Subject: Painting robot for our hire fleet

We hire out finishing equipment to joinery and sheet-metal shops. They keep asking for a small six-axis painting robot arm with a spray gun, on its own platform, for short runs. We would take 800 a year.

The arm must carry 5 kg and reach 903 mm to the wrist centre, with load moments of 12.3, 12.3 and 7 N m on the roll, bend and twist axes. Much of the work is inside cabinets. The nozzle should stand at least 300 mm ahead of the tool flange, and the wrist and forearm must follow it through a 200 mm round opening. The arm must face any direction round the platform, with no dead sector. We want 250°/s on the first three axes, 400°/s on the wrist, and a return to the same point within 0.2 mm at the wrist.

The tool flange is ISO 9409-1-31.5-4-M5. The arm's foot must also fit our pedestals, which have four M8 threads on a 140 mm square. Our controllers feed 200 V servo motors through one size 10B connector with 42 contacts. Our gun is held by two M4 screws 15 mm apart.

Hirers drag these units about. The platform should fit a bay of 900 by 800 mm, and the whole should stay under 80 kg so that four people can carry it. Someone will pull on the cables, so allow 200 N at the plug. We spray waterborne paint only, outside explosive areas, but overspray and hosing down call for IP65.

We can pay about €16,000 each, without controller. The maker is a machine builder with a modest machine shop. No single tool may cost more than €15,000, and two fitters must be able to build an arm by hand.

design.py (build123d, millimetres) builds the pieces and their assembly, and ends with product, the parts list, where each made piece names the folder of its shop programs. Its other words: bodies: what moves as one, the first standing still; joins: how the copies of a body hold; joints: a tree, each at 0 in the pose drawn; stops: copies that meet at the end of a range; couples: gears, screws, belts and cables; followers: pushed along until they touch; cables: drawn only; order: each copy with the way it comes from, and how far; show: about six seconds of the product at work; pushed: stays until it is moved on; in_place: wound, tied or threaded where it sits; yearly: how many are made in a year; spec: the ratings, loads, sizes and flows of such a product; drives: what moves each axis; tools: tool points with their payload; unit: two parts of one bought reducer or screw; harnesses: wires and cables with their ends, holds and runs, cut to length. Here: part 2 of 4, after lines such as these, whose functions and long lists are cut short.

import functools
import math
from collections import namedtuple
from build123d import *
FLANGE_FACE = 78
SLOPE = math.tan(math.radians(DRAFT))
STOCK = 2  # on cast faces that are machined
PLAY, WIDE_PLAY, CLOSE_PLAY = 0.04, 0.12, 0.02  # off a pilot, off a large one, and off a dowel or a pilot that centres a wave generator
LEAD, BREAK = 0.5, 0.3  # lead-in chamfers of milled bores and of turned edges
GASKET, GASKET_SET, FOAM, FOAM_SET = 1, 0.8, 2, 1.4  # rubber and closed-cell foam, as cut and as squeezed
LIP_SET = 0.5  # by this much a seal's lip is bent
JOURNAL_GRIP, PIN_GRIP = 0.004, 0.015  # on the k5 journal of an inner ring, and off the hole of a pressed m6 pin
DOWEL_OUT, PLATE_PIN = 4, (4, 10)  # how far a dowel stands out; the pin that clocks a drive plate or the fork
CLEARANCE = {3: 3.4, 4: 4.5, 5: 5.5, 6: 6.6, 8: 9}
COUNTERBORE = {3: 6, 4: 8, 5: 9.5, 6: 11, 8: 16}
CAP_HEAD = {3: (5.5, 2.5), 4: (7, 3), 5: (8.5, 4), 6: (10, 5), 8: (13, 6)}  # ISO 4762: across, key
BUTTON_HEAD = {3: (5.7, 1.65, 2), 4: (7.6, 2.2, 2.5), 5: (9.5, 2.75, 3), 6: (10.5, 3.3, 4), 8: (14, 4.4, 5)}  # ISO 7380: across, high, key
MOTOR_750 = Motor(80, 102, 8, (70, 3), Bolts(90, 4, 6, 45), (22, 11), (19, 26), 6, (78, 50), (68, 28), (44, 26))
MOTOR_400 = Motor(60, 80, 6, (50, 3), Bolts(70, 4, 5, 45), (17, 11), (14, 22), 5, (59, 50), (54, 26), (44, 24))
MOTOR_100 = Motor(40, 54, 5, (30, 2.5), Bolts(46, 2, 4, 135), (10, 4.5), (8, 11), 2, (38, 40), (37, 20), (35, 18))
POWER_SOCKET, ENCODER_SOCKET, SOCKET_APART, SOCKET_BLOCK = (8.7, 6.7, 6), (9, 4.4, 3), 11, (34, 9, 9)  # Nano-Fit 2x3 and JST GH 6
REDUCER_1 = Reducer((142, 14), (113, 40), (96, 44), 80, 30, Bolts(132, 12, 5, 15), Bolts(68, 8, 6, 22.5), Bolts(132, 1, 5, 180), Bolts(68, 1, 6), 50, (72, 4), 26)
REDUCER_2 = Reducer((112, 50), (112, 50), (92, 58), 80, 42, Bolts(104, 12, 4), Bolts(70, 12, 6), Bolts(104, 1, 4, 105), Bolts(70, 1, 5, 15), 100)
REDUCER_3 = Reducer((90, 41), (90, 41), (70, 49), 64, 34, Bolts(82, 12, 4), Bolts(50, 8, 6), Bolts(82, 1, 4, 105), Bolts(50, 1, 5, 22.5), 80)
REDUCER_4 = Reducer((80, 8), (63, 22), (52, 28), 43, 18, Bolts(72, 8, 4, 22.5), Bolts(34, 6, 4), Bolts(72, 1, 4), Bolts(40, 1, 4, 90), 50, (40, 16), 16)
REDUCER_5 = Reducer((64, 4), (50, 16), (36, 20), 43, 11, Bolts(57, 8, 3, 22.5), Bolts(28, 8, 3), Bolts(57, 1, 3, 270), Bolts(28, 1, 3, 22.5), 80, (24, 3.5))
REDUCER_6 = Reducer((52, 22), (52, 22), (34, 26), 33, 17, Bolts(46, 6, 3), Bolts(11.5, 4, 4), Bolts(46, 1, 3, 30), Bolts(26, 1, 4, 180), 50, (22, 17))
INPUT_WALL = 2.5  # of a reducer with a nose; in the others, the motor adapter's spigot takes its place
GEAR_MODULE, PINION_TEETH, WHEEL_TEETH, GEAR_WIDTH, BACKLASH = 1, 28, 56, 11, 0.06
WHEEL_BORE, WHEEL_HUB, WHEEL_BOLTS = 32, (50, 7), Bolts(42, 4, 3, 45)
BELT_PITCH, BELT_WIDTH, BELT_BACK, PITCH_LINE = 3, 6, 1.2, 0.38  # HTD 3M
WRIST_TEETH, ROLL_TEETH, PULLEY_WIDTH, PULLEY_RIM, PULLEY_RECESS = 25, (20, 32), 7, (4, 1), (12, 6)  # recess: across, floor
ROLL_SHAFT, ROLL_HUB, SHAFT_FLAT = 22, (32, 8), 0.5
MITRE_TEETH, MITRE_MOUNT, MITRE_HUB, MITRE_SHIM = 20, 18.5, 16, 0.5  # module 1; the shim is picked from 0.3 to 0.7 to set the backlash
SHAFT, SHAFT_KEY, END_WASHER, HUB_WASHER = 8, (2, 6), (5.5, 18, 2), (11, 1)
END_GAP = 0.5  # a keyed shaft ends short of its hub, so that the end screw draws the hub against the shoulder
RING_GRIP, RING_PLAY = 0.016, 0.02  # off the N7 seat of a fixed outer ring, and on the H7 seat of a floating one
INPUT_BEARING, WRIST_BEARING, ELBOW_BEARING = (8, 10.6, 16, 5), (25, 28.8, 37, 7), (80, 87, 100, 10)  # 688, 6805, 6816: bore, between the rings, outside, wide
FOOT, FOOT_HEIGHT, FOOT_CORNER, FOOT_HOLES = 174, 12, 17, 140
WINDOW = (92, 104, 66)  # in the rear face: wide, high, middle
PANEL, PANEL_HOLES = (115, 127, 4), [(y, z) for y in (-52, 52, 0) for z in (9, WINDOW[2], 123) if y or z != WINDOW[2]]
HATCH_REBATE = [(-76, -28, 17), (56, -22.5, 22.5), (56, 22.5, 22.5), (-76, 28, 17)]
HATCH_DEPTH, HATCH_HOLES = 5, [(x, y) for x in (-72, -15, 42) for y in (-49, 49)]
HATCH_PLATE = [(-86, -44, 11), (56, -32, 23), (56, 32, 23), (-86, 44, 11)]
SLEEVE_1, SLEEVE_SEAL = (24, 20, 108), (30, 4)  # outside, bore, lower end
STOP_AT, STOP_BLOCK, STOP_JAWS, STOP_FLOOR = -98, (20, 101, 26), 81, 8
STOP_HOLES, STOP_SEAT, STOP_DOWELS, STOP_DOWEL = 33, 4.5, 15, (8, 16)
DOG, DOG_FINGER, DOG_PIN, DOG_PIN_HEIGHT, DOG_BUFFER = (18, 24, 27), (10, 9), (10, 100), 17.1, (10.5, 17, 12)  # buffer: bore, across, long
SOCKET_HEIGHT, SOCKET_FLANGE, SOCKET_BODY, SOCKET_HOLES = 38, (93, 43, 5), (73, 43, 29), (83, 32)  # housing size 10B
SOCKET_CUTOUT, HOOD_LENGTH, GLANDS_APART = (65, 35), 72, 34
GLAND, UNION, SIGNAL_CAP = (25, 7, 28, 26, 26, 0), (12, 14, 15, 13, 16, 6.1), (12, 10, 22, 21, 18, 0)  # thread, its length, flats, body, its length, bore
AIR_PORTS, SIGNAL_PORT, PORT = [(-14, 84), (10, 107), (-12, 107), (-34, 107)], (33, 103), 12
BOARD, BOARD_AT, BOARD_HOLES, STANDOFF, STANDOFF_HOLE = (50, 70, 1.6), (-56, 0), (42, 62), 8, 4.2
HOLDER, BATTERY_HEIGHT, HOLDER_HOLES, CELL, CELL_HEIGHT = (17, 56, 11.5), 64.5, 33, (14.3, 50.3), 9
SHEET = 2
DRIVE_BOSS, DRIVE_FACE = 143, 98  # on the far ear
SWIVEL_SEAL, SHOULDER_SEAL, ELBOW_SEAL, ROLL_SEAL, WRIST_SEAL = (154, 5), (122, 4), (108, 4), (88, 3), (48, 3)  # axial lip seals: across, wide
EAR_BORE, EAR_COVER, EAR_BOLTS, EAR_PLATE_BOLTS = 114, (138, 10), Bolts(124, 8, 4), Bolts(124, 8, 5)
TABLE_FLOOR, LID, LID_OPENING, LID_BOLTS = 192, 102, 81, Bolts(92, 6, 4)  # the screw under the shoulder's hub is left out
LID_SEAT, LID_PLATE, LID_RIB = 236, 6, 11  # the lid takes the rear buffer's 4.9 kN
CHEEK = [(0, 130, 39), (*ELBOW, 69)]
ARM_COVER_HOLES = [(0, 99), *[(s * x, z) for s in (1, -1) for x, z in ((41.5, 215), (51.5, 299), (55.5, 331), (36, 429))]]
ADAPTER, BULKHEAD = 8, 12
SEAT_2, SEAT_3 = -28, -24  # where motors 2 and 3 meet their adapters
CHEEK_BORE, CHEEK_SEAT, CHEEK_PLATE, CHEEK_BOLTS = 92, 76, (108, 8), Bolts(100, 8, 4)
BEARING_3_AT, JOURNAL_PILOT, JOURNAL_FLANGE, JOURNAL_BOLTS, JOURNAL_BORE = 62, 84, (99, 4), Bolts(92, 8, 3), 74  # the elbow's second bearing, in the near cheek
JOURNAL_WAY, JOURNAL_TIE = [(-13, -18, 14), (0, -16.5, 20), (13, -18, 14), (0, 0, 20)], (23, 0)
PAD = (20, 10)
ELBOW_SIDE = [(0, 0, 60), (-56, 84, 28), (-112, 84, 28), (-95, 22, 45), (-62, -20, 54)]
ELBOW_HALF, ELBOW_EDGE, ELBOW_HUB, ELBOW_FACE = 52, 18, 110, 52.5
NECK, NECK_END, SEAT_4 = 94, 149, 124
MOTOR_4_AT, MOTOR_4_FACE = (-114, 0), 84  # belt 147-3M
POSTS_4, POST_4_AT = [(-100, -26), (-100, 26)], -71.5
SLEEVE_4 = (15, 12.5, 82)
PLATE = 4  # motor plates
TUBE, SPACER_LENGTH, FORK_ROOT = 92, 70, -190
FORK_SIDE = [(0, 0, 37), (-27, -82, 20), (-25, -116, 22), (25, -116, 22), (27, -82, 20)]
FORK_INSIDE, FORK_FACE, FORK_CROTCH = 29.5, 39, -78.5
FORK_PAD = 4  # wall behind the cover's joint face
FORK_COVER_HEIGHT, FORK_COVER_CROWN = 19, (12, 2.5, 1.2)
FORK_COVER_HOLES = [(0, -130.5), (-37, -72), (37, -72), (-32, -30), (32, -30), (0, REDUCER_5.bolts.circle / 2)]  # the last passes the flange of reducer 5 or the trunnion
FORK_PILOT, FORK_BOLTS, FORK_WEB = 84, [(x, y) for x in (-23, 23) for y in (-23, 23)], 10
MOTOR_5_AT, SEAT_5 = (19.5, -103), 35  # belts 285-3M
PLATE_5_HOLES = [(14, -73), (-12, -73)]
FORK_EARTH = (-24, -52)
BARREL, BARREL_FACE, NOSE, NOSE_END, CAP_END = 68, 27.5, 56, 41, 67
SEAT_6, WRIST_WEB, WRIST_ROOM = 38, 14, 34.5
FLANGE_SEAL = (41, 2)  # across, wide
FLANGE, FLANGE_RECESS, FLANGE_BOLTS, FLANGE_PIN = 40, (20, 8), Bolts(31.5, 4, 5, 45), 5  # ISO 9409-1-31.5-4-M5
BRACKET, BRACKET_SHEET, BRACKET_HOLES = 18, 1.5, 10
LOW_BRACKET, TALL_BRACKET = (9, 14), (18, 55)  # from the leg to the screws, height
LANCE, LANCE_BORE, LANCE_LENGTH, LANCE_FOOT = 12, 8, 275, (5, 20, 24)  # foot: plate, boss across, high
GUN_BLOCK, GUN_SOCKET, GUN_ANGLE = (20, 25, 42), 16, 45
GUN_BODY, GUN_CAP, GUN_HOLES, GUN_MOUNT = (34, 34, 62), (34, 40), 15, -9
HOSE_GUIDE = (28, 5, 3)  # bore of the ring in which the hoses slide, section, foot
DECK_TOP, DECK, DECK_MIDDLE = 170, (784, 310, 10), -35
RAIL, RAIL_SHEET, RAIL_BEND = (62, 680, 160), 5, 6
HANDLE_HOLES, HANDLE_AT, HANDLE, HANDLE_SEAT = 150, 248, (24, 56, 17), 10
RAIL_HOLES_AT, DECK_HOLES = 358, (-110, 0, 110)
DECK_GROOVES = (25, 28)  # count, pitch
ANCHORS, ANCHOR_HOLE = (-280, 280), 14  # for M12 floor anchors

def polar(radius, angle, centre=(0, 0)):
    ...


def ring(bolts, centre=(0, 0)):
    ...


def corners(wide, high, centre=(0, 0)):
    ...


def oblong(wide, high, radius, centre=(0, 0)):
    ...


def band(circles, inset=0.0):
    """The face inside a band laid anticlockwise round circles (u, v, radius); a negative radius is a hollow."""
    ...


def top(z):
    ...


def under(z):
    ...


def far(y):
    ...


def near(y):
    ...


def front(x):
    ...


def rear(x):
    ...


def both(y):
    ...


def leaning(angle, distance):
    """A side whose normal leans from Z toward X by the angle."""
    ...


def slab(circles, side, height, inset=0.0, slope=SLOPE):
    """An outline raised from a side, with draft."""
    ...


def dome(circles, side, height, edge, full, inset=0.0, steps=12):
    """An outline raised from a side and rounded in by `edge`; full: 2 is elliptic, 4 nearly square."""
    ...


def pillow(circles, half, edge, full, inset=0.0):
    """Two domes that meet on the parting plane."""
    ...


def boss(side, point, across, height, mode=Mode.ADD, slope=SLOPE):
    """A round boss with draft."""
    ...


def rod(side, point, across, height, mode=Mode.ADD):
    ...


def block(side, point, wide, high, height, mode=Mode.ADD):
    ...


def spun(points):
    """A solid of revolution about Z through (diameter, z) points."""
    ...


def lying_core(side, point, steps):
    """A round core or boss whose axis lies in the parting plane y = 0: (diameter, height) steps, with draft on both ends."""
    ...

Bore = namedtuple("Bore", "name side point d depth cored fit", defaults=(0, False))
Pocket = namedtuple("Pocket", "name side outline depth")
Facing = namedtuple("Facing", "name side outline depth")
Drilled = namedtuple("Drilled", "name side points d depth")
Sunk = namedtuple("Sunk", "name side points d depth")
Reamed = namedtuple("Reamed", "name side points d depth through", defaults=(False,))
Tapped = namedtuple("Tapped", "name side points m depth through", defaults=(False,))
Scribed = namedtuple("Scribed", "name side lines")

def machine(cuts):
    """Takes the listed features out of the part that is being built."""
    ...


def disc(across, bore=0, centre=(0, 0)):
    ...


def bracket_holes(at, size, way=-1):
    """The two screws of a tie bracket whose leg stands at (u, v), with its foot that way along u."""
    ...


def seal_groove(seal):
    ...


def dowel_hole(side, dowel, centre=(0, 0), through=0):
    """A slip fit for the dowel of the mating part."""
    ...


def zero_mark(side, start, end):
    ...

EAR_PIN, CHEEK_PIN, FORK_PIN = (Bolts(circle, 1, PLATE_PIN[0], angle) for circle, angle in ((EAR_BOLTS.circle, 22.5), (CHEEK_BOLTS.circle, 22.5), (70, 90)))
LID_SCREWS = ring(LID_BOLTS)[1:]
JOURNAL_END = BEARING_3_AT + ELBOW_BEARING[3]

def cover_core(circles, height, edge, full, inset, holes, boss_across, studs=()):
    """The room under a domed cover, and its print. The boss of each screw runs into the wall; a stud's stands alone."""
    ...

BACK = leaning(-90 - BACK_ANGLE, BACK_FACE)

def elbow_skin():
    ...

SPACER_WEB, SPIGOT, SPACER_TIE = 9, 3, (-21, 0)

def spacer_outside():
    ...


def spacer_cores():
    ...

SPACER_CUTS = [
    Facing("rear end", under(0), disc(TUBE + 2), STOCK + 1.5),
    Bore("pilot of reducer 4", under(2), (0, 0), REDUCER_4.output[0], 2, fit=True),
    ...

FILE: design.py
def make_forearm_spacer():
    with BuildPart() as part:
        add(spacer_outside())
        add(spacer_cores(), mode=Mode.SUBTRACT)
        machine(SPACER_CUTS)
    return part.part


def fork_neck(inset, start):
    """The fork's round root, flowing into its flat-sided body."""
    rows = [(start, TUBE, TUBE, 2), (-168, TUBE, TUBE - 1, 2.1), (-146, TUBE - 1, 88, 2.5), (-124, TUBE - 2, 82, 3.2), (-102, TUBE - 3, 76, 4)]
    wires = []
    for z, deep, wide, full in rows:
        spokes = [polar(1, 15 * k) for k in range(24)]
        sizes = [(abs(c) ** full + abs(s) ** full) ** (-1 / full) for c, s in spokes]
        points = [((deep / 2 - inset) * c * f, (wide / 2 - inset) * s * f, z) for (c, s), f in zip(spokes, sizes)]
        wires.append(Wire(Edge.make_spline(points, periodic=True, parameters=list(range(25)))))
    return Solid.make_loft(wires)


@functools.cache
def fork_outside():
    with BuildPart() as part:
        for side in both(0):
            add(slab(FORK_SIDE, side, FORK_FACE + STOCK, slope=1.5 * SLOPE))
        add(fork_neck(0, FORK_ROOT - 1))
        lying_core(under(FORK_ROOT), (0, 0), [(TUBE - 1, 0), (TUBE - 1, STOCK)])
    return part.part


@functools.cache
def fork_cores():
    x, z = MOTOR_5_AT
    gap = [(-60, z + 12, 6), (-x, z, z - FORK_CROTCH), (x, z, z - FORK_CROTCH), (60, z + 12, 6), (60, 50, 6), (-60, 50, 6)]
    with BuildPart() as between_cheeks:
        for side in both(0):
            add(slab(gap, side, FORK_INSIDE))
    with BuildPart() as room:
        add(fork_neck(4, FORK_ROOT + FORK_WEB))
        for side in both(FORK_FACE - 10):
            rod(side, FORK_COVER_HOLES[0], 9, 14, Mode.SUBTRACT)
        for side in both(FORK_FACE - FORK_PAD):
            add(slab([(u, v, r + FORK_PAD) for u, v, r in FORK_SIDE], side, 14), mode=Mode.SUBTRACT)
        for side in both(0):
            add(slab([(-x - 16, z - 16, 5.5), (x + 16, z - 16, 5.5), (x, z, 20.8), (-x, z, 20.8)], side, FORK_FACE + 20))
    return [between_cheeks.part, room.part]


PLUG = 10
FORK_CUTS = [
    *[Pocket("joint face of the cover", side, band(FORK_SIDE, -0.5), 5) for side in both(FORK_FACE)],
    *[Pocket("way in for the motors", side, band(oblong(81, 43, 4.5, (0, MOTOR_5_AT[1]))), 6) for side in both(FORK_FACE - 6)],
    *[Pocket("way of the leads", side, band(oblong(20, 20, 6.5, (-side.way * 18, MOTOR_5_AT[1] - 19))), 6) for side in both(FORK_FACE - 6)],
    *[Bore("flange seat", side, (0, 0), REDUCER_5.flange[0] + 0.5, FORK_FACE - SEAT_5) for side in both(SEAT_5)],
    Bore("both cheeks in line", near(-SEAT_5 - 1), (0, 0), REDUCER_5.body[0], 2 * SEAT_5 + 1, fit=True),
    *[Tapped("reducer 5 and trunnion", side, ring(REDUCER_5.bolts) + FORK_COVER_HOLES[-1:], 3, 6, True) for side in both(SEAT_5)],
    dowel_hole(near(SEAT_5), REDUCER_5.dowel, through=6),
    *[Tapped("cover", side, FORK_COVER_HOLES[:-1], 3, 6) for side in both(FORK_FACE)],
    *[Tapped("motor plate", side, [(side.way * x, z) for x, z in PLATE_5_HOLES], 4, 10, True) for side in both(FORK_FACE)],
    Tapped("earth", far(-FORK_FACE), [FORK_EARTH], 4, 6.1),
    Facing("root", under(FORK_ROOT), disc(TUBE + 2), STOCK + 1.5),
    Bore("pilot of the spacer", under(FORK_ROOT + SPIGOT), (0, 0), FORK_PILOT, SPIGOT, fit=True),
    Pocket("cable way", under(FORK_ROOT + FORK_WEB + 0.5), band(oblong(71, 26, 6.5)), FORK_WEB),
    Drilled("spacer", under(FORK_ROOT + SPIGOT), FORK_BOLTS, CLEARANCE[5], FORK_WEB - 1),
    dowel_hole(under(FORK_ROOT + SPIGOT), FORK_PIN, through=FORK_WEB - 2),
    Drilled("ways for the key", top(FORK_CROTCH + 1), FORK_BOLTS, PLUG, 10),
    zero_mark(front(36.3), (FORK_INSIDE - 1, 0), (FORK_FACE - 3, 0)),
]


def make_fork():
    with BuildPart() as part:
        add(fork_outside())
        for core in fork_cores():
            add(core, mode=Mode.SUBTRACT)
        machine(FORK_CUTS)
    return part.part


@functools.cache
def fork_cover_outside():
    return dome(FORK_SIDE, top(-STOCK), FORK_COVER_HEIGHT + STOCK, *FORK_COVER_CROWN)


@functools.cache
def fork_cover_cores():
    return [cover_core(FORK_SIDE, FORK_COVER_HEIGHT, *FORK_COVER_CROWN, FORK_COVER_HOLES, 9)]


FORK_COVER_SEAT = 10
FORK_COVER_CUTS = [
    Facing("joint face", under(0), band(FORK_SIDE), STOCK),
    Drilled("screws", under(0), FORK_COVER_HOLES, CLEARANCE[3], FORK_COVER_SEAT),
    Sunk("screw heads", top(FORK_COVER_SEAT), FORK_COVER_HOLES, COUNTERBORE[3], FORK_COVER_HEIGHT - FORK_COVER_SEAT),
]


def make_fork_cover():
    with BuildPart() as part:
        add(fork_cover_outside())
        add(fork_cover_cores(), mode=Mode.SUBTRACT)
        machine(FORK_COVER_CUTS)
    return part.part


@functools.cache
def wrist_outside():
    with BuildPart() as part:
        for side in both(0):
            boss(side, (0, 0), BARREL, BARREL_FACE + STOCK)
        lying_core(top(0), (0, 0), [(NOSE - 2, 10), (NOSE, NOSE_END + STOCK)])
        boss(near(-BARREL_FACE - STOCK), (0, 0), WRIST_ROOM - 2 * STOCK, 28, Mode.SUBTRACT, 4 * SLOPE)
    return part.part


INPUT_5 = SEAT_5 + REDUCER_5.flange[1]
OUTPUT_5 = INPUT_5 - REDUCER_5.output[1]
WRIST_CUTS = [
    *[Facing("side", side, disc(2 * NOSE_END + 12), STOCK) for side in both(BARREL_FACE)],
    Bore("room of reducer 5", near(OUTPUT_5 + 2), (0, 0), REDUCER_5.body[0] + 1, BARREL_FACE - OUTPUT_5 - 2),
    Bore("pilot of reducer 5", near(OUTPUT_5), (0, 0), REDUCER_5.output[0], 2, fit=True),
    Bore("gear room", far(WRIST_WEB), (0, 0), WRIST_ROOM, BARREL_FACE + WRIST_WEB),
    Bore("seat of the floating bearing", far(WRIST_BEARING[3] + END_GAP - BARREL_FACE), (0, 0), WRIST_BEARING[2] + RING_PLAY, WRIST_BEARING[3] + END_GAP, WRIST_ROOM, True),
    Drilled("reducer 5", near(OUTPUT_5), ring(REDUCER_5.out_bolts), CLEARANCE[3], OUTPUT_5 - WRIST_WEB),
    dowel_hole(near(OUTPUT_5), REDUCER_5.out_dowel, through=OUTPUT_5 - WRIST_WEB + 1),
    Facing("nose", top(NOSE_END), disc(NOSE + 2), STOCK + 1.5),
    Bore("seat of reducer 6", top(SEAT_6), (0, 0), REDUCER_6.flange[0], NOSE_END - SEAT_6, fit=True),
    Bore("way of the mitre gear", top(10), (0, 0), 24, SEAT_6 - 10),
    Tapped("reducer 6", top(SEAT_6), ring(REDUCER_6.bolts), 3, 6),
    dowel_hole(top(SEAT_6), REDUCER_6.dowel),
    *[Pocket("groove of the seal", side.lifted(-WRIST_SEAL[1]), seal_groove(WRIST_SEAL), WRIST_SEAL[1]) for side in (far(-BARREL_FACE), near(OUTPUT_5 + 2))],
    zero_mark(near(BARREL_FACE), (BARREL / 2 - 4, 0), (BARREL / 2 + 1, 0)),
]
WRIST_PORTS = [cut for side in (front(BARREL / 2), rear(-BARREL / 2))
               for cut in (Tapped("grease fill and vent", side, [(0, 0)], 6, 8), Drilled("grease way", side, [(0, 0)], 3, 18))]


def make_wrist_body():
    with BuildPart() as part:
        add(wrist_outside())
        machine(WRIST_CUTS + WRIST_PORTS)
    return part.part


# ================================================================ turned pieces
Turned = namedtuple("Turned", "start outside inside", defaults=((),))  # steps (diameter, up to z), and a chamfer if the step ends in a larger one; a bore has it at both ends


def contour(start, steps, way):
    """(diameter, z) corners along stepped diameters, with the outer edges broken; way: 1 outside, -1 in a bore."""
    points = []
    for k, (d, end, *chamfer_) in enumerate(steps):
        low, edge = steps[k - 1][1] if k else start, (chamfer_ or [BREAK])[0]
        stands = lambda j: d and (not 0 <= j < len(steps) or way * (d - steps[j][0]) > 2 * BREAK)
        ramp = 1 if k and abs(d - steps[k - 1][0]) <= 2 * BREAK else 0
        mouth = edge if way < 0 else BREAK
        points += [(d - 2 * way * mouth, low), (d, low + mouth)] if stands(k - 1) else [(d, low + ramp)]
        points += [(d, end - edge), (d - 2 * way * edge, end)] if stands(k + 1) else [(d, end)]
    return points


def revolved(shape):
    """Adds a turned shape to the part that is being built."""
    inside = contour(shape.start, shape.inside or [(0, shape.outside[-1][1])], -1)
    with BuildSketch(Plane.XZ, mode=Mode.PRIVATE) as section:
        Polygon(*[(d / 2, z) for d, z in contour(shape.start, shape.outside, 1) + inside[::-1]], align=None)
    revolve(section.sketch, Axis.Z)


def turned_piece(shape, cuts=()):
    with BuildPart() as part:
        revolved(shape)
        machine(cuts)
    return part.part


OUTPUT_2, OUTPUT_3 = SEAT_2 - ADAPTER - REDUCER_2.output[1], SEAT_3 - ADAPTER - REDUCER_3.output[1]
SHOULDER_PLATE_FACE, ELBOW_PLATE_FACE, SHOULDER_PLATE_SEAT, ELBOW_PLATE_SEAT = -OUTPUT_2 - DRIVE_FACE, -OUTPUT_3 - CHEEK_SEAT, 4, 10
SHOULDER_PLATE = Turned(SHOULDER_PLATE_FACE - 2, [(EAR_BORE - WIDE_PLAY, 0), (*EAR_COVER, 1.5)], [(REDUCER_2.output[0], SHOULDER_PLATE_FACE), (0, EAR_COVER[1])])
SHOULDER_PLATE_CUTS = [cut for bolts, end in ((EAR_PLATE_BOLTS, 0), (REDUCER_2.out_bolts, SHOULDER_PLATE_FACE)) for cut in (
    Sunk("screw heads", top(SHOULDER_PLATE_SEAT), ring(bolts), COUNTERBORE[bolts.m], EAR_COVER[1] - SHOULDER_PLATE_SEAT),
    Drilled("screws", top(SHOULDER_PLATE_SEAT), ring(bolts), CLEARANCE[bolts.m], SHOULDER_PLATE_SEAT - end))]
SHOULDER_PLATE_CUTS += [dowel_hole(under(0), EAR_PIN), dowel_hole(under(SHOULDER_PLATE_FACE), REDUCER_2.out_dowel)]


def make_shoulder_drive_plate():
    return turned_piece(SHOULDER_PLATE, SHOULDER_PLATE_CUTS)


ELBOW_PLATE = Turned(0, [(CHEEK_PLATE[0] - WIDE_PLAY, CHEEK_PLATE[1]), (CHEEK_BORE - 1, ELBOW_PLATE_SEAT + 5)],
                     [(CHEEK_BORE - 1, ELBOW_PLATE_FACE - 3), (REDUCER_3.output[0], ELBOW_PLATE_FACE), (0, ELBOW_PLATE_SEAT + 5)])
ELBOW_PLATE_CUTS = [
    Drilled("cheek", top(CHEEK_PLATE[1]), ring(CHEEK_BOLTS), CLEARANCE[4], CHEEK_PLATE[1]),
    Sunk("screw heads", top(ELBOW_PLATE_SEAT), ring(REDUCER_3.out_bolts), COUNTERBORE[6], 5),
    Drilled("reducer 3", top(ELBOW_PLATE_SEAT), ring(REDUCER_3.out_bolts), CLEARANCE[6], ELBOW_PLATE_SEAT - ELBOW_PLATE_FACE),
    dowel_hole(top(CHEEK_PLATE[1]), CHEEK_PIN, through=CHEEK_PLATE[1]),
    dowel_hole(top(ELBOW_PLATE_SEAT + 5), REDUCER_3.out_dowel, through=ELBOW_PLATE_SEAT + 5 - ELBOW_PLATE_FACE),
]


def make_elbow_drive_plate():
    return turned_piece(ELBOW_PLATE, ELBOW_PLATE_CUTS)


def adapter(reducer, motor):
    """Its spigot centres it in the reducer's housing and its bore takes the motor's pilot; the two are turned in one chucking."""
    return (Turned(0, [(reducer.flange[0] - 0.5, ADAPTER), (reducer.pitch + 0.2 - CLOSE_PLAY, ADAPTER + INPUT_WALL)], [(motor.pilot[0], ADAPTER + INPUT_WALL)]),
            [Drilled("reducer", under(0), ring(reducer.bolts), CLEARANCE[reducer.bolts.m], ADAPTER), Tapped("motor", under(0), ring(motor.bolts), motor.bolts.m, ADAPTER, True),
             dowel_hole(under(0), reducer.dowel, through=ADAPTER)])


SHOULDER_ADAPTER, SHOULDER_ADAPTER_CUTS = adapter(REDUCER_2, MOTOR_750)
ELBOW_ADAPTER, ELBOW_ADAPTER_CUTS = adapter(REDUCER_3, MOTOR_400)


def make_shoulder_motor_adapter():
    return turned_piece(SHOULDER_ADAPTER, SHOULDER_ADAPTER_CUTS)


def make_elbow_motor_adapter():
    return turned_piece(ELBOW_ADAPTER, ELBOW_ADAPTER_CUTS)


JOURNAL_LENGTH, JOURNAL_WEB = JOURNAL_END - ELBOW_FACE, 5
JOURNAL = Turned(-3, [(JOURNAL_PILOT - PLAY, 0), JOURNAL_FLANGE, (ELBOW_BEARING[0] + 4, BEARING_3_AT - ELBOW_FACE), (ELBOW_BEARING[0] + 3 * JOURNAL_GRIP, JOURNAL_LENGTH)],
                 [(JOURNAL_BORE + 4, JOURNAL_FLANGE[1]), (JOURNAL_BORE, JOURNAL_LENGTH - JOURNAL_WEB), (MOTOR_400.encoder[0] + 4, JOURNAL_LENGTH)])
JOURNAL_CUTS = [
    Pocket("way of the harness", top(JOURNAL_LENGTH - JOURNAL_WEB - 0.5), band(JOURNAL_WAY), JOURNAL_WEB + 0.5),
    Drilled("screws", top(JOURNAL_FLANGE[1]), ring(JOURNAL_BOLTS), CLEARANCE[3], JOURNAL_FLANGE[1]),
    Tapped("tie bracket", top(JOURNAL_LENGTH), bracket_holes(JOURNAL_TIE, LOW_BRACKET, 1), 3, JOURNAL_WEB, True),
]


def make_elbow_journal():
    return turned_piece(JOURNAL, JOURNAL_CUTS)


SLEEVE_PRESS = 0.05
OUTPUT_4 = SEAT_4 + REDUCER_4.output[1]
SPACER_AT = OUTPUT_4 - 2
SWIVEL_SLEEVE = Turned(SLEEVE_1[2] - TABLE_FLOOR, [(SLEEVE_1[0] - 0.1, -10), (SLEEVE_1[0] + SLEEVE_PRESS, 0), (SLEEVE_1[0] + 8, 3)], [(SLEEVE_1[1], 3, 1.2)])
ROLL_SLEEVE = Turned(SLEEVE_4[2] - SPACER_AT - SPACER_WEB, [(SLEEVE_4[0] - 0.2, -7), (SLEEVE_4[0] + SLEEVE_PRESS, 0), (SLEEVE_4[0] + 5, 2)], [(SLEEVE_4[1], 2, 0.6)])


def make_swivel_sleeve():
    return turned_piece(SWIVEL_SLEEVE)


def make_roll_sleeve():
    return turned_piece(ROLL_SLEEVE)


def involute_teeth(teeth):
    """The face of a spur gear, 20 degrees, with a tooth on X."""
    pitch, pressure = GEAR_MODULE * teeth / 2, math.radians(20)
    base, root, tip = pitch * math.cos(pressure), pitch - 1.25 * GEAR_MODULE, pitch + GEAR_MODULE
    roll = lambda r: math.tan(math.acos(min(base / r, 1))) - math.acos(min(base / r, 1))
    half = lambda r: math.degrees((math.pi * GEAR_MODULE / 2 - BACKLASH) / (2 * pitch) + roll(pitch) - roll(r))
    radii = [root + (tip - root) * k / 5 for k in range(6)]
    with BuildSketch(mode=Mode.PRIVATE) as face:
        with BuildLine():
            for k in range(teeth):
                middle = k * 360 / teeth
                for way in (-1, 1):
                    Spline(*[polar(r, middle + way * half(r)) for r in radii])
                CenterArc((0, 0), tip, middle - half(tip), 2 * half(tip))
                CenterArc((0, 0), root, middle + half(root), 360 / teeth - 2 * half(root))
        make_face()
    return face.sketch


WHEEL_SEAT = 3.5
WHEEL_CUTS = [Sunk("screw heads", under(WHEEL_SEAT), ring(WHEEL_BOLTS), COUNTERBORE[3], WHEEL_SEAT), Drilled("screws", under(WHEEL_SEAT), ring(WHEEL_BOLTS), CLEARANCE[3], GEAR_WIDTH - WHEEL_SEAT)]
KEYWAY = MOTOR_400.shaft[0] / 2 + 2.3  # DIN 6885, key 5 x 5


def make_swivel_wheel():
    with BuildPart() as part:
        extrude(involute_teeth(WHEEL_TEETH), GEAR_WIDTH)
        rod(top(0), (0, 0), WHEEL_BORE, GEAR_WIDTH, Mode.SUBTRACT)
        machine(WHEEL_CUTS)
    return part.part


PINION_WIDTH = MOTOR_400.shaft[1] + END_GAP - MOTOR_400.shoulder[1]


def make_swivel_pinion():  # its H7 bore slides onto the keyed shaft
    with BuildPart() as part:
        extrude(involute_teeth(PINION_TEETH), PINION_WIDTH)
        rod(top(0), (0, 0), MOTOR_400.shaft[0], PINION_WIDTH, Mode.SUBTRACT)
        block(top(0), (KEYWAY / 2, 0), KEYWAY, MOTOR_400.key, PINION_WIDTH, Mode.SUBTRACT)
    return part.part


BELT_PLANE = FORK_FACE + PLATE + 1.5
TRUNNION_LENGTH = INPUT_5 - MITRE_MOUNT - MITRE_SHIM
TRUNNION = Turned(0, [REDUCER_5.flange, (REDUCER_5.body[0] - PLAY, INPUT_5 - FORK_INSIDE), (28, INPUT_5 - BARREL_FACE), (WRIST_BEARING[0] + JOURNAL_GRIP, TRUNNION_LENGTH)],
                  [(INPUT_BEARING[2] + RING_PLAY, INPUT_BEARING[3] + 0.2), (13.5, TRUNNION_LENGTH - INPUT_BEARING[3]), (INPUT_BEARING[2] - RING_GRIP, TRUNNION_LENGTH)])
TRUNNION_CUTS = [Drilled("screws", under(0), [*ring(REDUCER_5.bolts), (0, -FORK_COVER_HOLES[-1][1])], CLEARANCE[3], REDUCER_5.flange[1])]


def make_wrist_trunnion():
    return turned_piece(TRUNNION, TRUNNION_CUTS)


MITRE_END = TRUNNION_LENGTH + 10
MITRE_SHAFT = Turned(-MOTOR_100.shaft[1], [(SHAFT - 0.01, -MOTOR_100.shoulder[1]), (MOTOR_100.shoulder[0], 0), (SHAFT + JOURNAL_GRIP, MITRE_END)])
KEY_SEAT, KEYS_AT = front(SHAFT / 2 - 1.2), (SHAFT_KEY[1] / 2 + BREAK + MITRE_SHAFT.start, MITRE_END - 5)  # DIN 6885, key 2 x 2


def keyseat(z):
    return Pocket("keyseat", KEY_SEAT, band([(0, z + s * (SHAFT_KEY[1] - SHAFT_KEY[0]) / 2, SHAFT_KEY[0] / 2) for s in (-1, 1)]), 1.5)


MITRE_SHAFT_CUTS = [keyseat(z) for z in KEYS_AT]
MITRE_SHAFT_ENDS = [Tapped("end screw", side, [(0, 0)], 3, 6) for side in (under(MITRE_SHAFT.start), top(MITRE_END))]


def make_mitre_shaft():
    return turned_piece(MITRE_SHAFT, MITRE_SHAFT_CUTS + MITRE_SHAFT_ENDS)


OUTPUT_6, HOUSING_6 = SEAT_6 + REDUCER_6.output[1], SEAT_6 + REDUCER_6.body[1]
CAP_SEAT, FLANGE_NECK = HOUSING_6 + 3, 37
NOSE_CAP = Turned(NOSE_END + GASKET_SET, [(NOSE, CAP_END, 1.2)], [(REDUCER_6.flange[0] + 0.1, HOUSING_6), (FLANGE_SEAL[0], HOUSING_6 + FLANGE_SEAL[1]), (FLANGE_NECK + 1, CAP_END)])
NOSE_CAP_CUTS = [Sunk("screw heads", top(CAP_SEAT), ring(REDUCER_6.bolts), COUNTERBORE[3], CAP_END - CAP_SEAT), Drilled("screws", top(CAP_SEAT), ring(REDUCER_6.bolts), CLEARANCE[3], 3),
                 zero_mark(top(CAP_END), (0, FLANGE / 2 + 1), (0, NOSE / 2 + 1))]


def make_nose_cap():
    return turned_piece(NOSE_CAP, NOSE_CAP_CUTS)


RECESS_FLOOR = FLANGE_FACE - FLANGE_RECESS[1]
PIN_AT = [(FLANGE_BOLTS.circle / 2, 0)]
TOOL_FLANGE = Turned(HOUSING_6 + 0.4, [(FLANGE_NECK, CAP_END + 1), (FLANGE, FLANGE_FACE)], [(REDUCER_6.output[0], OUTPUT_6), (0, RECESS_FLOOR), (FLANGE_RECESS[0], FLANGE_FACE)])
TOOL_FLANGE_CUTS = [
    Tapped("tool", top(FLANGE_FACE), ring(FLANGE_BOLTS), 5, 7.5),
    Reamed("pin", top(FLANGE_FACE), PIN_AT, FLANGE_PIN, 6),
    Drilled("reducer 6", top(RECESS_FLOOR), ring(REDUCER_6.out_bolts), CLEARANCE[4], RECESS_FLOOR - OUTPUT_6),
    dowel_hole(under(OUTPUT_6), REDUCER_6.out_dowel),  # it takes the peak torque alone, with 110 MPa of shear
    zero_mark(near(FLANGE / 2), (0, CAP_END), (0, CAP_END + 4)),
]


def make_tool_flange():
    return turned_piece(TOOL_FLANGE, TOOL_FLANGE_CUTS)


LANCE_START, LANCE_SCREWS, BLOCK_SCREWS = 4, (12, 19), (4.5, 11.5)
LANCE_HOLDER = Turned(-3, [(FLANGE_RECESS[0] - PLAY, 0), (FLANGE + 1, LANCE_FOOT[0]), (*LANCE_FOOT[1:], 1.5)], [(LANCE_BORE, LANCE_START), (LANCE + 0.1, LANCE_FOOT[2])])
LANCE_HOLDER_CUTS = [
    Drilled("screws", under(0), ring(FLANGE_BOLTS), CLEARANCE[5], LANCE_FOOT[0]),
    Reamed("pin", under(0), PIN_AT, FLANGE_PIN - PIN_GRIP, LANCE_FOOT[0], True),
    Tapped("set screws", rear(-LANCE_FOOT[1] / 2), [(0, z) for z in LANCE_SCREWS], 4, 4.5, True),
]


def make_lance_holder():
    return turned_piece(LANCE_HOLDER, LANCE_HOLDER_CUTS)


LANCE_FLAT = rear(SHAFT_FLAT - LANCE / 2)  # under the set screws at both ends, so that the gun goes back at its aim
LANCE_CUTS = [Pocket("flat", LANCE_FLAT, band(oblong(18, 12, 4.2, (0, z))), SHAFT_FLAT) for z in (sum(LANCE_SCREWS) / 2 - LANCE_START, LANCE_LENGTH - GUN_SOCKET + sum(BLOCK_SCREWS) / 2)]


def make_lance():
    with BuildPart() as part:
        extrude(disc(LANCE, LANCE_BORE), LANCE_LENGTH)
        machine(LANCE_CUTS)
    return part.part


# ================================================================ milled pieces
GUN_SEAT = leaning(GUN_ANGLE, 24)
GUN_AT = (-26, 0)
GUN_SCREWS = [(GUN_AT[0], s * GUN_HOLES / 2) for s in (-1, 1)]
GUN_BLOCK_CUTS = [
    Bore("socket of the lance", under(GUN_SOCKET), (0, 0), LANCE + 0.1, GUN_SOCKET, fit=True),
    Tapped("set screws", rear(-GUN_BLOCK[0] / 2), [(0, z) for z in BLOCK_SCREWS], 4, (GUN_BLOCK[0] - LANCE) / 2 + 0.5, True),
    Pocket("seat of the gun", GUN_SEAT, band(oblong(60, GUN_BLOCK[1] + 20, 10.5, GUN_AT)), 19),
    Tapped("gun", GUN_SEAT, GUN_SCREWS, 4, 8),
]


def make_gun_block():
    with BuildPart() as part:
        block(top(0), (0, 0), *GUN_BLOCK)
        machine(GUN_BLOCK_CUTS)
    return part.part


STOP_SCREWS = [(0, s * STOP_HOLES) for s in (-1, 1)]
STOP_CUTS = [
    Pocket("way of the dog", top(STOP_FLOOR), band(oblong(40, STOP_JAWS, 6.5)), STOP_BLOCK[2] - STOP_FLOOR),
    Sunk("screw heads", top(STOP_SEAT), STOP_SCREWS, COUNTERBORE[6], STOP_FLOOR - STOP_SEAT),
    Drilled("screws", top(STOP_SEAT), STOP_SCREWS, CLEARANCE[6], STOP_SEAT),
    Reamed("dowels", top(STOP_FLOOR), [(0, s * STOP_DOWELS) for s in (-1, 1)], STOP_DOWEL[0] + CLOSE_PLAY, STOP_FLOOR, True),
    Reamed("guide pin", near(STOP_BLOCK[1] / 2), [(0, DOG_PIN_HEIGHT)], DOG_PIN[0] - PIN_GRIP, STOP_BLOCK[1], True),
]


def make_stop_block():
    with BuildPart() as part:
        block(top(0), (0, 0), *STOP_BLOCK)
        machine(STOP_CUTS)
    return part.part


DOG_BOTTOM = STOP_FLOOR + 0.2
DOG_CUTS = [
    Reamed("guide", near(DOG[1] / 2), [(0, DOG_PIN_HEIGHT - DOG_BOTTOM)], DOG_PIN[0] + 0.1, DOG[1], True),
    *[Pocket("side of the finger", top(DOG[2] - DOG_FINGER[1]), band(oblong(36, 16, 6.5, (0, s * (DOG_FINGER[0] / 2 + 8)))), DOG_FINGER[1]) for s in (-1, 1)],
]


def make_stop_dog():
    with BuildPart() as part:
        block(top(0), (0, 0), *DOG)
        machine(DOG_CUTS)
    return part.part


# ================================================================ sheet pieces
def flat_piece(outline, thickness, holes=(), cutouts=(), cuts=()):
    """A blank with cut holes (points, diameter), cut-outs, and machined features."""
    with BuildPart() as part:
        with BuildSketch():
            add(outline)
            for points, across in holes:
                with Locations(*points):
                    Circle(across / 2, mode=Mode.SUBTRACT)
            for cutout in cutouts:
                add(cutout, mode=Mode.SUBTRACT)
        extrude(amount=thickness)
        machine(cuts)
    return part.part


def gasket(outside, inside, points, m):
    """A frame with a pad round each screw."""
    with BuildSketch() as opening:
        add(inside)
        with Locations(*points):
            Circle(m / 2 + 3.5, mode=Mode.SUBTRACT)
    return flat_piece(outside, GASKET, [(points, m + 0.2)], [opening.sketch])


def slots(points, angle):
    return [Pos(*point) * SlotCenterToCenter(3, CLEARANCE[4], angle) for point in points]


STANDOFFS = corners(*BOARD_HOLES, BOARD_AT)
BOTTOM_PLATE_CUTS = [Drilled("standoffs", top(SHEET), STANDOFFS, STANDOFF_HOLE, SHEET)]


def make_bottom_plate():
    return flat_piece(band(HATCH_PLATE), SHEET, [(HATCH_HOLES, CLEARANCE[4])], cuts=BOTTOM_PLATE_CUTS)


def make_bottom_gasket():
    return flat_piece(band(HATCH_REBATE, 0.2), FOAM, cutouts=[band(HATCH_REBATE, 4)])


def make_elbow_gasket():
    """It follows the wall of the elbow housing at the cover's joint face, and passes outside the lugs."""
    walls = elbow_skin(), pillow(ELBOW_SIDE, ELBOW_HALF - 4.5, ELBOW_EDGE - 3, 3.5, 4.5)
    outside, inside = (BACK.plane.to_local_coords(section(wall, BACK.plane, mode=Mode.PRIVATE)) for wall in walls)
    return flat_piece(outside, FOAM, cutouts=[inside])


SOCKET_SCREWS = corners(*SOCKET_HOLES, (0, SOCKET_HEIGHT))
HOLDER_SCREWS = [(s * HOLDER_HOLES, BATTERY_HEIGHT) for s in (-1, 1)]
REAR_PANEL_CUTS = [Tapped("socket", top(PANEL[2]), SOCKET_SCREWS, 4, PANEL[2], True), Tapped("battery holder", top(PANEL[2]), HOLDER_SCREWS, 3, PANEL[2], True)]
PANEL_OUTLINE = band(oblong(*PANEL[:2], 4, (0, WINDOW[2])))

def make_rear_panel():
    return flat_piece(PANEL_OUTLINE, PANEL[2], [(PANEL_HOLES, CLEARANCE[4]), ([*AIR_PORTS, SIGNAL_PORT], PORT + 0.4)], [band(oblong(*SOCKET_CUTOUT, 3, (0, SOCKET_HEIGHT)))], REAR_PANEL_CUTS)


def make_panel_gasket():
    return gasket(PANEL_OUTLINE, band(oblong(*WINDOW[:2], 8.5, (0, WINDOW[2]))), PANEL_HOLES, 4)


LID_CUTS = [Drilled("screws", top(LID_PLATE), LID_SCREWS, CLEARANCE[4], LID_PLATE)]


def make_turntable_lid():
    return flat_piece(disc(LID), LID_PLATE, cuts=LID_CUTS)


def make_lid_gasket():
    return gasket(disc(LID), disc(LID_OPENING + 2), ring(LID_BOLTS), 4)


def make_shoulder_gasket():
    return gasket(disc(EAR_COVER[0]), disc(EAR_BORE + 2), ring(EAR_BOLTS), 4)


@functools.cache
def make_arm_gasket():
    return gasket(band(CHEEK, 1.2), band(CHEEK, 7), ARM_COVER_HOLES, 4)


@functools.cache
def make_fork_gasket():
    return gasket(band(FORK_SIDE, 1.4), band(FORK_SIDE, 5), FORK_COVER_HOLES, 3)


def make_roll_motor_plate():
    (x, _), (post, apart) = MOTOR_4_AT, POSTS_4[1]
    outline = band([(x - 15.5, -17, 5), (post, -apart, 7), (post + 4, -17, 5), (post + 4, 17, 5), (post, apart, 7), (x - 15.5, 17, 5)])
    return flat_piece(outline, PLATE, [([MOTOR_4_AT], MOTOR_100.pilot[0] + 0.3)], slots(POSTS_4, 0), ROLL_PLATE_CUTS)


@functools.cache
def make_wrist_motor_plate():
    x, z = MOTOR_5_AT
    outline = band([(x - 12, z - 12, 9), (x + 16.2, z - 16.2, 4.8), (x + 12, z + 12, 9), (*PLATE_5_HOLES[0], 7), (*PLATE_5_HOLES[1], 7), (x - 26, z + 17, -5)])
    return flat_piece(outline, PLATE, [([MOTOR_5_AT], MOTOR_100.pilot[0] + 0.3)], slots(PLATE_5_HOLES, 90), WRIST_PLATE_CUTS)


ROLL_PLATE_CUTS, WRIST_PLATE_CUTS = ([Tapped("motor", top(PLATE), ring(MOTOR_100.bolts, at), 4, PLATE, True)] for at in (MOTOR_4_AT, MOTOR_5_AT))
TIE_SLOT, TIE_BELOW = (3.5, 10), 6


def tie_bracket(size):
    """An angle whose leg, at x = 0, has an eye for a cable tie."""
    reach, height = size
    with BuildPart() as part:
        with BuildSketch(Plane.XZ):
            with BuildLine():
                FilletPolyline((-reach - 4, BRACKET_SHEET / 2), (-BRACKET_SHEET / 2, BRACKET_SHEET / 2), (-BRACKET_SHEET / 2, height), radius=1.5 * BRACKET_SHEET)
            trace(line_width=BRACKET_SHEET)
        extrude(amount=BRACKET / 2, both=True)
        machine([Drilled("screws", top(BRACKET_SHEET), bracket_holes((0, 0), size), CLEARANCE[3], BRACKET_SHEET)])
        with BuildSketch(Plane.YZ):
            with Locations((0, height - TIE_BELOW)):
                SlotOverall(*TIE_SLOT[::-1])
        extrude(amount=-BRACKET_SHEET, mode=Mode.SUBTRACT)
    return part.part


@functools.cache
def make_tie_bracket():
    return tie_bracket(LOW_BRACKET)


@functools.cache
def make_cable_post():
    return tie_bracket(TALL_BRACKET)


DECK_SCREWS = [(s * RAIL_HOLES_AT, DECK_MIDDLE + y) for s in (-1, 1) for y in DECK_HOLES]
DECK_OUTLINE = band(oblong(*DECK[:2], 5, (0, DECK_MIDDLE)))
DECK_CUTS = [Tapped("robot", top(DECK[2]), corners(FOOT_HOLES, FOOT_HOLES), 8, DECK[2], True), Drilled("rails", top(DECK[2]), DECK_SCREWS, CLEARANCE[8], DECK[2])]
DECK_LINES = [Scribed("grooves", top(DECK[2]), [[((k - DECK_GROOVES[0] // 2) * DECK_GROOVES[1], DECK_MIDDLE + s * (DECK[1] / 2 + 3)) for s in (-1, 1)] for k in range(DECK_GROOVES[0])])]


def make_deck():
    service_opening = Rot(0, 0, 90) * band(HATCH_PLATE, -2)  # motor 1 and the board come out downward
    return flat_piece(DECK_OUTLINE, DECK[2], cutouts=[service_opening], cuts=DECK_CUTS + DECK_LINES)


HANDLE_SCREWS = [s * HANDLE_AT + t * HANDLE_HOLES / 2 for s in (-1, 1) for t in (-1, 1)]
RAIL_CUTS = [Drilled("deck and handles", top(RAIL[2]), [(DECK[0] / 2 - RAIL_HOLES_AT, y) for y in (*DECK_HOLES, *HANDLE_SCREWS)], CLEARANCE[8], RAIL_SHEET),
             Drilled("floor anchors", under(0), [(DECK[0] / 2 - RAIL_HOLES_AT, y) for y in ANCHORS], ANCHOR_HOLE, RAIL_SHEET)]


@functools.cache
def make_rail():
    flange, length, height = RAIL
    half = RAIL_SHEET / 2
    with BuildPart() as part:
        with BuildSketch(Plane.XZ):
            with BuildLine():
                FilletPolyline((flange, half), (half, half), (half, height - half), (flange, height - half), radius=RAIL_BEND + half)
            trace(line_width=RAIL_SHEET)
        extrude(amount=length / 2, both=True)
        machine(RAIL_CUTS)
    return part.part


def make_encoder_board():
    return flat_piece(Rectangle(*BOARD[:2]), BOARD[2], [(corners(*BOARD_HOLES), 3.2)])


# ================================================================ bought units
def motor_length(motor):
    return motor.stator[1] + motor.brake[1] + motor.encoder[1]


def motor_sockets(motor):
    """The face of the encoder that carries the sockets, which open rearward, and their places: power, bus in, bus out."""
    if motor is MOTOR_100:
        return under(-motor_length(motor)), (0, -9), (-SOCKET_APART / 2, 1), (SOCKET_APART / 2, 1)
    edge = SOCKET_BLOCK[1] / 2 - motor.encoder[0] / 2 - 2
    return under(motor.encoder[1] - SOCKET_BLOCK[2] - motor_length(motor)), (0, edge), (-SOCKET_APART, edge), (SOCKET_APART, edge)


def shaft_end(motor):
    return [Tapped("end", top(motor.shaft[1]), [(0, 0)], *((3, 6) if motor is MOTOR_100 else (5, 10)))]


def keyed_bore(side, shaft, key, length):
    rod(side, (0, 0), shaft, length, Mode.SUBTRACT)
    block(side, (shaft / 2, 0), key, key, length, Mode.SUBTRACT)


@functools.cache
def make_stator(motor):
    across, length = motor.stator
    with BuildPart() as part:
        with BuildSketch():
            Rectangle(motor.frame, motor.frame)
            Circle(motor.corner / 2, mode=Mode.INTERSECT)
        extrude(amount=-motor.flange)
        revolved(Turned(-length, [(across, -1), (motor.pilot[0] - CLOSE_PLAY, motor.pilot[1])], [(motor.shaft[0] + 0.1, 6 - length), (0.55 * across, -8), (motor.shoulder[0] + 0.1, motor.pilot[1])]))
        machine([Drilled("screws", top(0), ring(motor.bolts), CLEARANCE[motor.bolts.m], motor.flange)])
    return part.part


@functools.cache
def make_rotor(motor):
    (shaft, length), (across, inside) = motor.shaft, motor.stator
    with BuildPart() as part:
        revolved(Turned(12 - motor_length(motor), [(shaft, 6.1 - inside), (0.55 * across - 1, -8.1), motor.shoulder, motor.shaft]))
        block(under(length - BREAK), (shaft / 2 - motor.key / 10, 0), motor.key, motor.key, length - motor.shoulder[1] - 0.5)
        machine(shaft_end(motor))
    return part.part


@functools.cache
def make_brake(motor):
    return turned_piece(Turned(-motor.stator[1] - motor.brake[1], [(motor.brake[0], -motor.stator[1])], [(motor.shaft[0] + 0.4, -motor.stator[1])]))


@functools.cache
def make_encoder(motor):
    (across, length), end = motor.encoder, -motor_length(motor)
    side, power, *buses = motor_sockets(motor)
    with BuildPart() as part:
        revolved(Turned(end, [(across, end + length)], [(0, end + 11), (motor.shaft[0] + 1, end + length)]))
        if motor is not MOTOR_100:
            block(side, power, *SOCKET_BLOCK[:2], -SOCKET_BLOCK[2])
            block(side, power, *SOCKET_BLOCK[:2], length, Mode.SUBTRACT)
        for point, (wide, high, deep) in zip((power, *buses), (POWER_SOCKET, ENCODER_SOCKET, ENCODER_SOCKET)):
            block(side, point, wide, high, -deep, Mode.SUBTRACT)
    return part.part


def race(reducer):
    """The middle of the crossed roller race."""
    return (reducer.cup + reducer.body[1]) / 2


INPUT_SHAFTS = {REDUCER_1: WHEEL_HUB[0], REDUCER_4: ROLL_SHAFT + 3, REDUCER_5: SHAFT + 2, REDUCER_6: SHAFT + 2}  # in the bearing of the nose
CUP_START = INPUT_WALL + 0.5


def add_dowel(side, dowel, length=DOWEL_OUT):
    d = dowel.m - CLOSE_PLAY
    add(side.at(ring(dowel)[0]) * spun([(0, -1), (d, -1), (d, length - LEAD), (d - 2 * LEAD, length), (0, length)]))


def make_reducer_housing(reducer):
    """Circular spline and outer ring of the crossed roller bearing."""
    (flange, thick), (body, length), out = reducer.flange, reducer.body, reducer.output[0] + 0.06
    web, middle, inside = reducer.cup - 0.5, race(reducer), reducer.pitch + 0.2
    outside = [(flange - PLAY, 0), (flange - PLAY, thick)] + [(body - PLAY, thick), (body - PLAY, length)] * (body < flange)
    mouth = [(inside, 0)]
    if reducer.nose:
        (nose, reach), shaft = reducer.nose, INPUT_SHAFTS[reducer] + 0.06
        mouth = [(inside, INPUT_WALL), (shaft, INPUT_WALL), (shaft, -reach), (nose - 0.5, -reach), (nose - 0.5, 0)]
    with BuildPart() as part:
        add(spun([*outside, (out, length), (out, middle + 1.5), (out + 3, middle), (out, middle - 1.5), (out, web), (inside, web), *mouth]))
        machine([Drilled("screws", top(thick), ring(reducer.bolts) + FORK_COVER_HOLES[-1:] * (reducer is REDUCER_5), CLEARANCE[reducer.bolts.m], thick)])
        add_dowel(top(thick) if reducer is REDUCER_5 else under(0), reducer.dowel, DOWEL_OUT + ADAPTER * (not reducer.nose))
    return part.part


def output_thread(reducer):
    return min(2 * reducer.out_bolts.m + 2, reducer.output[1] - reducer.cup - 1)


def make_flexspline(reducer):
    """The thin cup, with the inner ring of the crossed roller bearing."""
    (out, height), cup = (reducer.output[0] - PLAY, reducer.output[1]), reducer.pitch
    web, middle = reducer.cup, race(reducer)
    bore = {REDUCER_1: WHEEL_BORE + 0.1, REDUCER_4: ROLL_SHAFT + 0.1}.get(reducer, 0)
    with BuildPart() as part:
        add(spun([(cup, CUP_START), (cup, web), (out, web), (out, middle - 1.5), (out + 3, middle), (out, middle + 1.5), (out, height), (bore, height), (bore, web),
                  (cup - 1.6, web), (cup - 1.6, CUP_START)]))
        machine([Tapped("output", top(height), ring(reducer.out_bolts), reducer.out_bolts.m, output_thread(reducer), True)])
        add_dowel(top(height), reducer.out_dowel)
    return part.part


ROLL_BELT_PLANE = MOTOR_4_FACE + BELT_PLANE - FORK_FACE
INPUT_ENDS = {REDUCER_5: MOTOR_100.shaft[1], REDUCER_6: SEAT_6 - INPUT_5 + MITRE_END}
INPUT_HOLES = {REDUCER_1: [Tapped("wheel", under(-WHEEL_HUB[1]), ring(WHEEL_BOLTS), 3, 6)], **{unit: [Tapped("end", under(-end), [(0, 0)], 3, 6)] for unit, end in INPUT_ENDS.items()}}


def make_wave_generator(reducer):
    web = reducer.cup - 0.1
    with BuildPart() as part:
        rod(top(CUP_START), (0, 0), reducer.pitch - 1.7, round(0.16 * reducer.pitch))
        if reducer.nose:
            rod(top(INPUT_WALL + 0.1), (0, 0), INPUT_SHAFTS[reducer] + 4, 1)
        if motor := {REDUCER_2: MOTOR_750, REDUCER_3: MOTOR_400}.get(reducer):
            end = motor.shaft[1] + END_GAP - ADAPTER
            rod(top(CUP_START), (0, 0), motor.shaft[0] + 14, end + END_WASHER[2] - CUP_START)
            keyed_bore(top(0), motor.shaft[0], motor.key, end)
            rod(top(0), (0, 0), CLEARANCE[5], web, Mode.SUBTRACT)
        elif reducer is REDUCER_1:
            rod(top(-WHEEL_HUB[1]), (0, 0), WHEEL_HUB[0], WHEEL_HUB[1] + CUP_START)
            rod(under(web), (0, 0), WHEEL_BORE + 4, web)
            rod(under(reducer.body[1]), (0, 0), WHEEL_BORE - CLOSE_PLAY, reducer.body[1] + WHEEL_HUB[1] + GEAR_WIDTH)
        elif reducer is REDUCER_4:
            shoulder, hub = SEAT_4 - ROLL_BELT_PLANE - PULLEY_WIDTH - ROLL_HUB[1], PULLEY_WIDTH + ROLL_HUB[1]
            rod(under(web), (0, 0), INPUT_SHAFTS[reducer], web + shoulder)
            rod(under(reducer.body[1]), (0, 0), ROLL_SHAFT, reducer.body[1] + shoulder + hub)
            block(under(-shoulder), (ROLL_SHAFT / 2, 0), 2 * SHAFT_FLAT, ROLL_SHAFT, hub, Mode.SUBTRACT)
            block(under(-shoulder), (0, ROLL_SHAFT / 2), ROLL_SHAFT, 2 * SHAFT_FLAT, hub, Mode.SUBTRACT)
        else:
            shoulder, end = MOTOR_100.shoulder[1] if reducer is REDUCER_5 else SEAT_6 - MITRE_MOUNT - MITRE_SHIM, INPUT_ENDS[reducer]
            rod(under(web), (0, 0), INPUT_SHAFTS[reducer], web + shoulder)
            rod(under(0), (0, 0), SHAFT, end)
            machine([keyseat(SHAFT_KEY[1] / 2 + BREAK - end)])
        machine(INPUT_HOLES.get(reducer, []))
        if reducer.bore:
            Cylinder(reducer.bore / 2, 120, mode=Mode.SUBTRACT)
    return part.part


def pulley_across(teeth):
    return round(teeth * BELT_PITCH / math.pi - 2 * PITCH_LINE, 2)


@functools.cache
def make_keyed_pulley(teeth):
    """The belt's track from z = 0 up, between two flanges; the teeth are left undrawn"""
    across, (rim, thick) = pulley_across(teeth), PULLEY_RIM
    with BuildPart() as part:
        revolved(Turned(-thick, [(round(across + rim), 0), (across, PULLEY_WIDTH), (round(across + rim), PULLEY_WIDTH + thick)], [(SHAFT, PULLEY_RECESS[1]), (PULLEY_RECESS[0], PULLEY_WIDTH + thick)]))
        keyed_bore(top(-thick), SHAFT, SHAFT_KEY[0], PULLEY_WIDTH)
    return part.part


ROLL_PULLEY_CUTS = [Tapped("set screw", side(ROLL_HUB[0] / 2), [(0, PULLEY_WIDTH + ROLL_HUB[1] / 2)], 4, 5.5, True) for side in (front, near)]


def make_roll_pulley():
    """The teeth are left undrawn"""
    length = PULLEY_WIDTH + ROLL_HUB[1]
    return turned_piece(Turned(0, [(pulley_across(ROLL_TEETH[1]), PULLEY_WIDTH), (ROLL_HUB[0], length)], [(ROLL_SHAFT, length)]), ROLL_PULLEY_CUTS)


MITRE_TOE = INPUT_5 - MITRE_END - END_GAP


@functools.cache
def make_mitre_gear():
    """Module 1, apex at the origin, a tooth on X."""
    cone = MITRE_TEETH / math.sqrt(2)
    heel = lambda height, across=0: Vector((cone + height) / math.sqrt(2), across, (cone - height) / math.sqrt(2))
    flank, toe = [(-1.4, 0.93), (-0.5, 0.9), (0, 0.76), (0.5, 0.57), (1, 0.32)], 0.72
    tooth = [heel(h, -w) for h, w in flank] + [heel(h, w) for h, w in flank[::-1]]
    root, back = heel(-1.25), heel(-2.83)
    with BuildPart() as part:
        add(spun([(SHAFT, MITRE_TOE), (2 * back.X * toe, MITRE_TOE), (2 * root.X * toe, root.Z * toe), (2 * root.X, root.Z), (MITRE_HUB, back.Z), (MITRE_HUB, MITRE_MOUNT), (SHAFT, MITRE_MOUNT)]))
        with PolarLocations(0, MITRE_TEETH):
            add(Solid.make_loft([Wire.make_polygon([p * f for p in tooth]) for f in (0.995, toe + 0.005)], ruled=True))
        keyed_bore(top(0), SHAFT, SHAFT_KEY[0], MITRE_MOUNT)
    return part.part


def make_belt(apart, driver, driven):
    """Round the motor's pulley at `apart` and the driven one at the origin; its teeth are left undrawn"""
    wheels = [(0, 0, pulley_across(driven) / 2), (*apart, pulley_across(driver) / 2)]
    return flat_piece(band(wheels, -BELT_BACK), BELT_WIDTH, cutouts=[band(wheels)])


@functools.cache
def make_ring(bore, across, height):
    return flat_piece(disc(across, bore), height)


def make_inner_ring(bearing):
    return make_ring(bearing[0], bearing[1], bearing[3])


@functools.cache
def make_outer_ring(bearing):
    return turned_piece(Turned(0, [bearing[2:]], [(bearing[1] + 0.4, bearing[3])]))


def make_grooved_ring(bearing, outer):
    """The balls are drawn as a ridge on the inner ring, which runs in the outer ring's groove."""
    bore, between, outside, wide = bearing
    seat, track = (outside, between + 0.06) if outer else (bore, between)
    with BuildPart() as part:
        add(spun([(seat, 0), (track, 0), (track, wide / 2 - 2.5), (track + 5, wide / 2), (track, wide / 2 + 2.5), (track, wide), (seat, wide)]))
    return part.part


@functools.cache
def make_face_seal(across, width, gap):
    """An axial lip seal: its case lies from z = 0 up, its lip reaches across the joint's gap."""
    with BuildPart() as part:
        add(spun([(across, 0), (across, width), (across - 6, width), (across - 6, 0), (across - 4, -gap - LIP_SET), (across - 2, -gap - LIP_SET), (across - 3, 0)]))
    return part.part


@functools.cache
def make_stop_pad():
    return turned_piece(Turned(-8, [(4, 0), (*PAD, 2)]))


@functools.cache
def make_key():
    wide, length = SHAFT_KEY
    return flat_piece(SlotOverall(length, wide, 90), wide)


@functools.cache
def make_hose_guide():
    """A smooth ring on an M5 stud; the hoses slide through it along X."""
    bore, section, foot = HOSE_GUIDE
    with BuildPart() as part:
        revolved(Turned(-7, [(5, 0), (10, foot + 1)]))
        with Locations(Pos(0, 0, foot + (bore + section) / 2) * Rot(0, 90, 0)):
            Torus((bore + section) / 2, section / 2, rotation=(0, 0, 90))
    return part.part


@functools.cache
def make_blanking_plug():
    return turned_piece(Turned(-5, [(PLUG + 0.4, 0)], [(PLUG - 2.4, -1), (0, 0)]))


def hexagon(side, flats, height, mode=Mode.ADD):
    with BuildSketch(Plane(side.at()), mode=Mode.PRIVATE) as section:
        RegularPolygon(flats / 2, 6, major_radius=False)
    extrude(section.sketch, height, mode=mode)


@functools.cache
def make_screw(name):
    standard, size = name.split(" M")
    m, length = map(int, size.split("x"))
    with BuildPart() as part:
        add(spun([(0, -length), (0.76 * m, -length), (m, 0.12 * m - length), (m, 0), (0, 0)]))
        if standard == "ISO4762":
            across, key = CAP_HEAD[m]
            add(spun([(0, 0), (across, 0), (across, 0.9 * m), (0.9 * across, m), (0, m)]))
            hexagon(under(m), key, 0.55 * m, Mode.SUBTRACT)
        elif standard == "ISO7380":
            across, high, key = BUTTON_HEAD[m]
            add(spun([(0, 0), (across, 0), (across, 0.15 * high), (0.91 * across, 0.4 * high), (0.53 * across, high), (0, high)]))
            hexagon(under(high), key, 0.6 * high, Mode.SUBTRACT)
        else:
            hexagon(under(0), m / 2, 0.5 * m, Mode.SUBTRACT)
    return part.part


@functools.cache
def make_hub_screw():
    """A button head M3 x 6 with a captive washer, which bears on z = 0."""
    screw = Pos(0, 0, HUB_WASHER[1]) * make_screw("ISO7380 M3x6")
    with BuildPart() as part:
        add(screw)
        rod(top(0), (0, 0), *HUB_WASHER)
    return part.part


@functools.cache
def make_pin(across, length):
    return turned_piece(Turned(0, [(across, length)]))


@functools.cache
def make_fitting(thread, deep, flats, across, length, bore):
    """A threaded stub below z = 0, a hexagon and a round body above: unions, glands, capped sockets."""
    with BuildPart() as part:
        revolved(Turned(-deep, [(thread, 0), (across, length, 1.5)]))
        hexagon(top(0), flats, 5)
        if bore:
            Cylinder(bore / 2, 100, mode=Mode.SUBTRACT)
    return part.part


@functools.cache
def make_nut(m):
    with BuildPart() as part:
        hexagon(top(0), *{8: (13, 6.8), PORT: (18, 6)}[m])
        Hole(m / 2)
    return part.part


@functools.cache
def make_union_plug():
    return turned_piece(Turned(-14, [(UNION[5], 0), (9, 4, 1)]))


def make_silencer():
    return make_fitting(8, 6, 11, 10, 14, 0)


LATCH_PINS, LEVER_PIVOT = (22, SOCKET_BODY[2] + 8), (22, 17)


def latch_pins(at):
    for s in (-1, 1):
        rod(near(-SOCKET_BODY[1] / 2 - 3), (s * at[0], at[1]), 4, SOCKET_BODY[1] + 6)
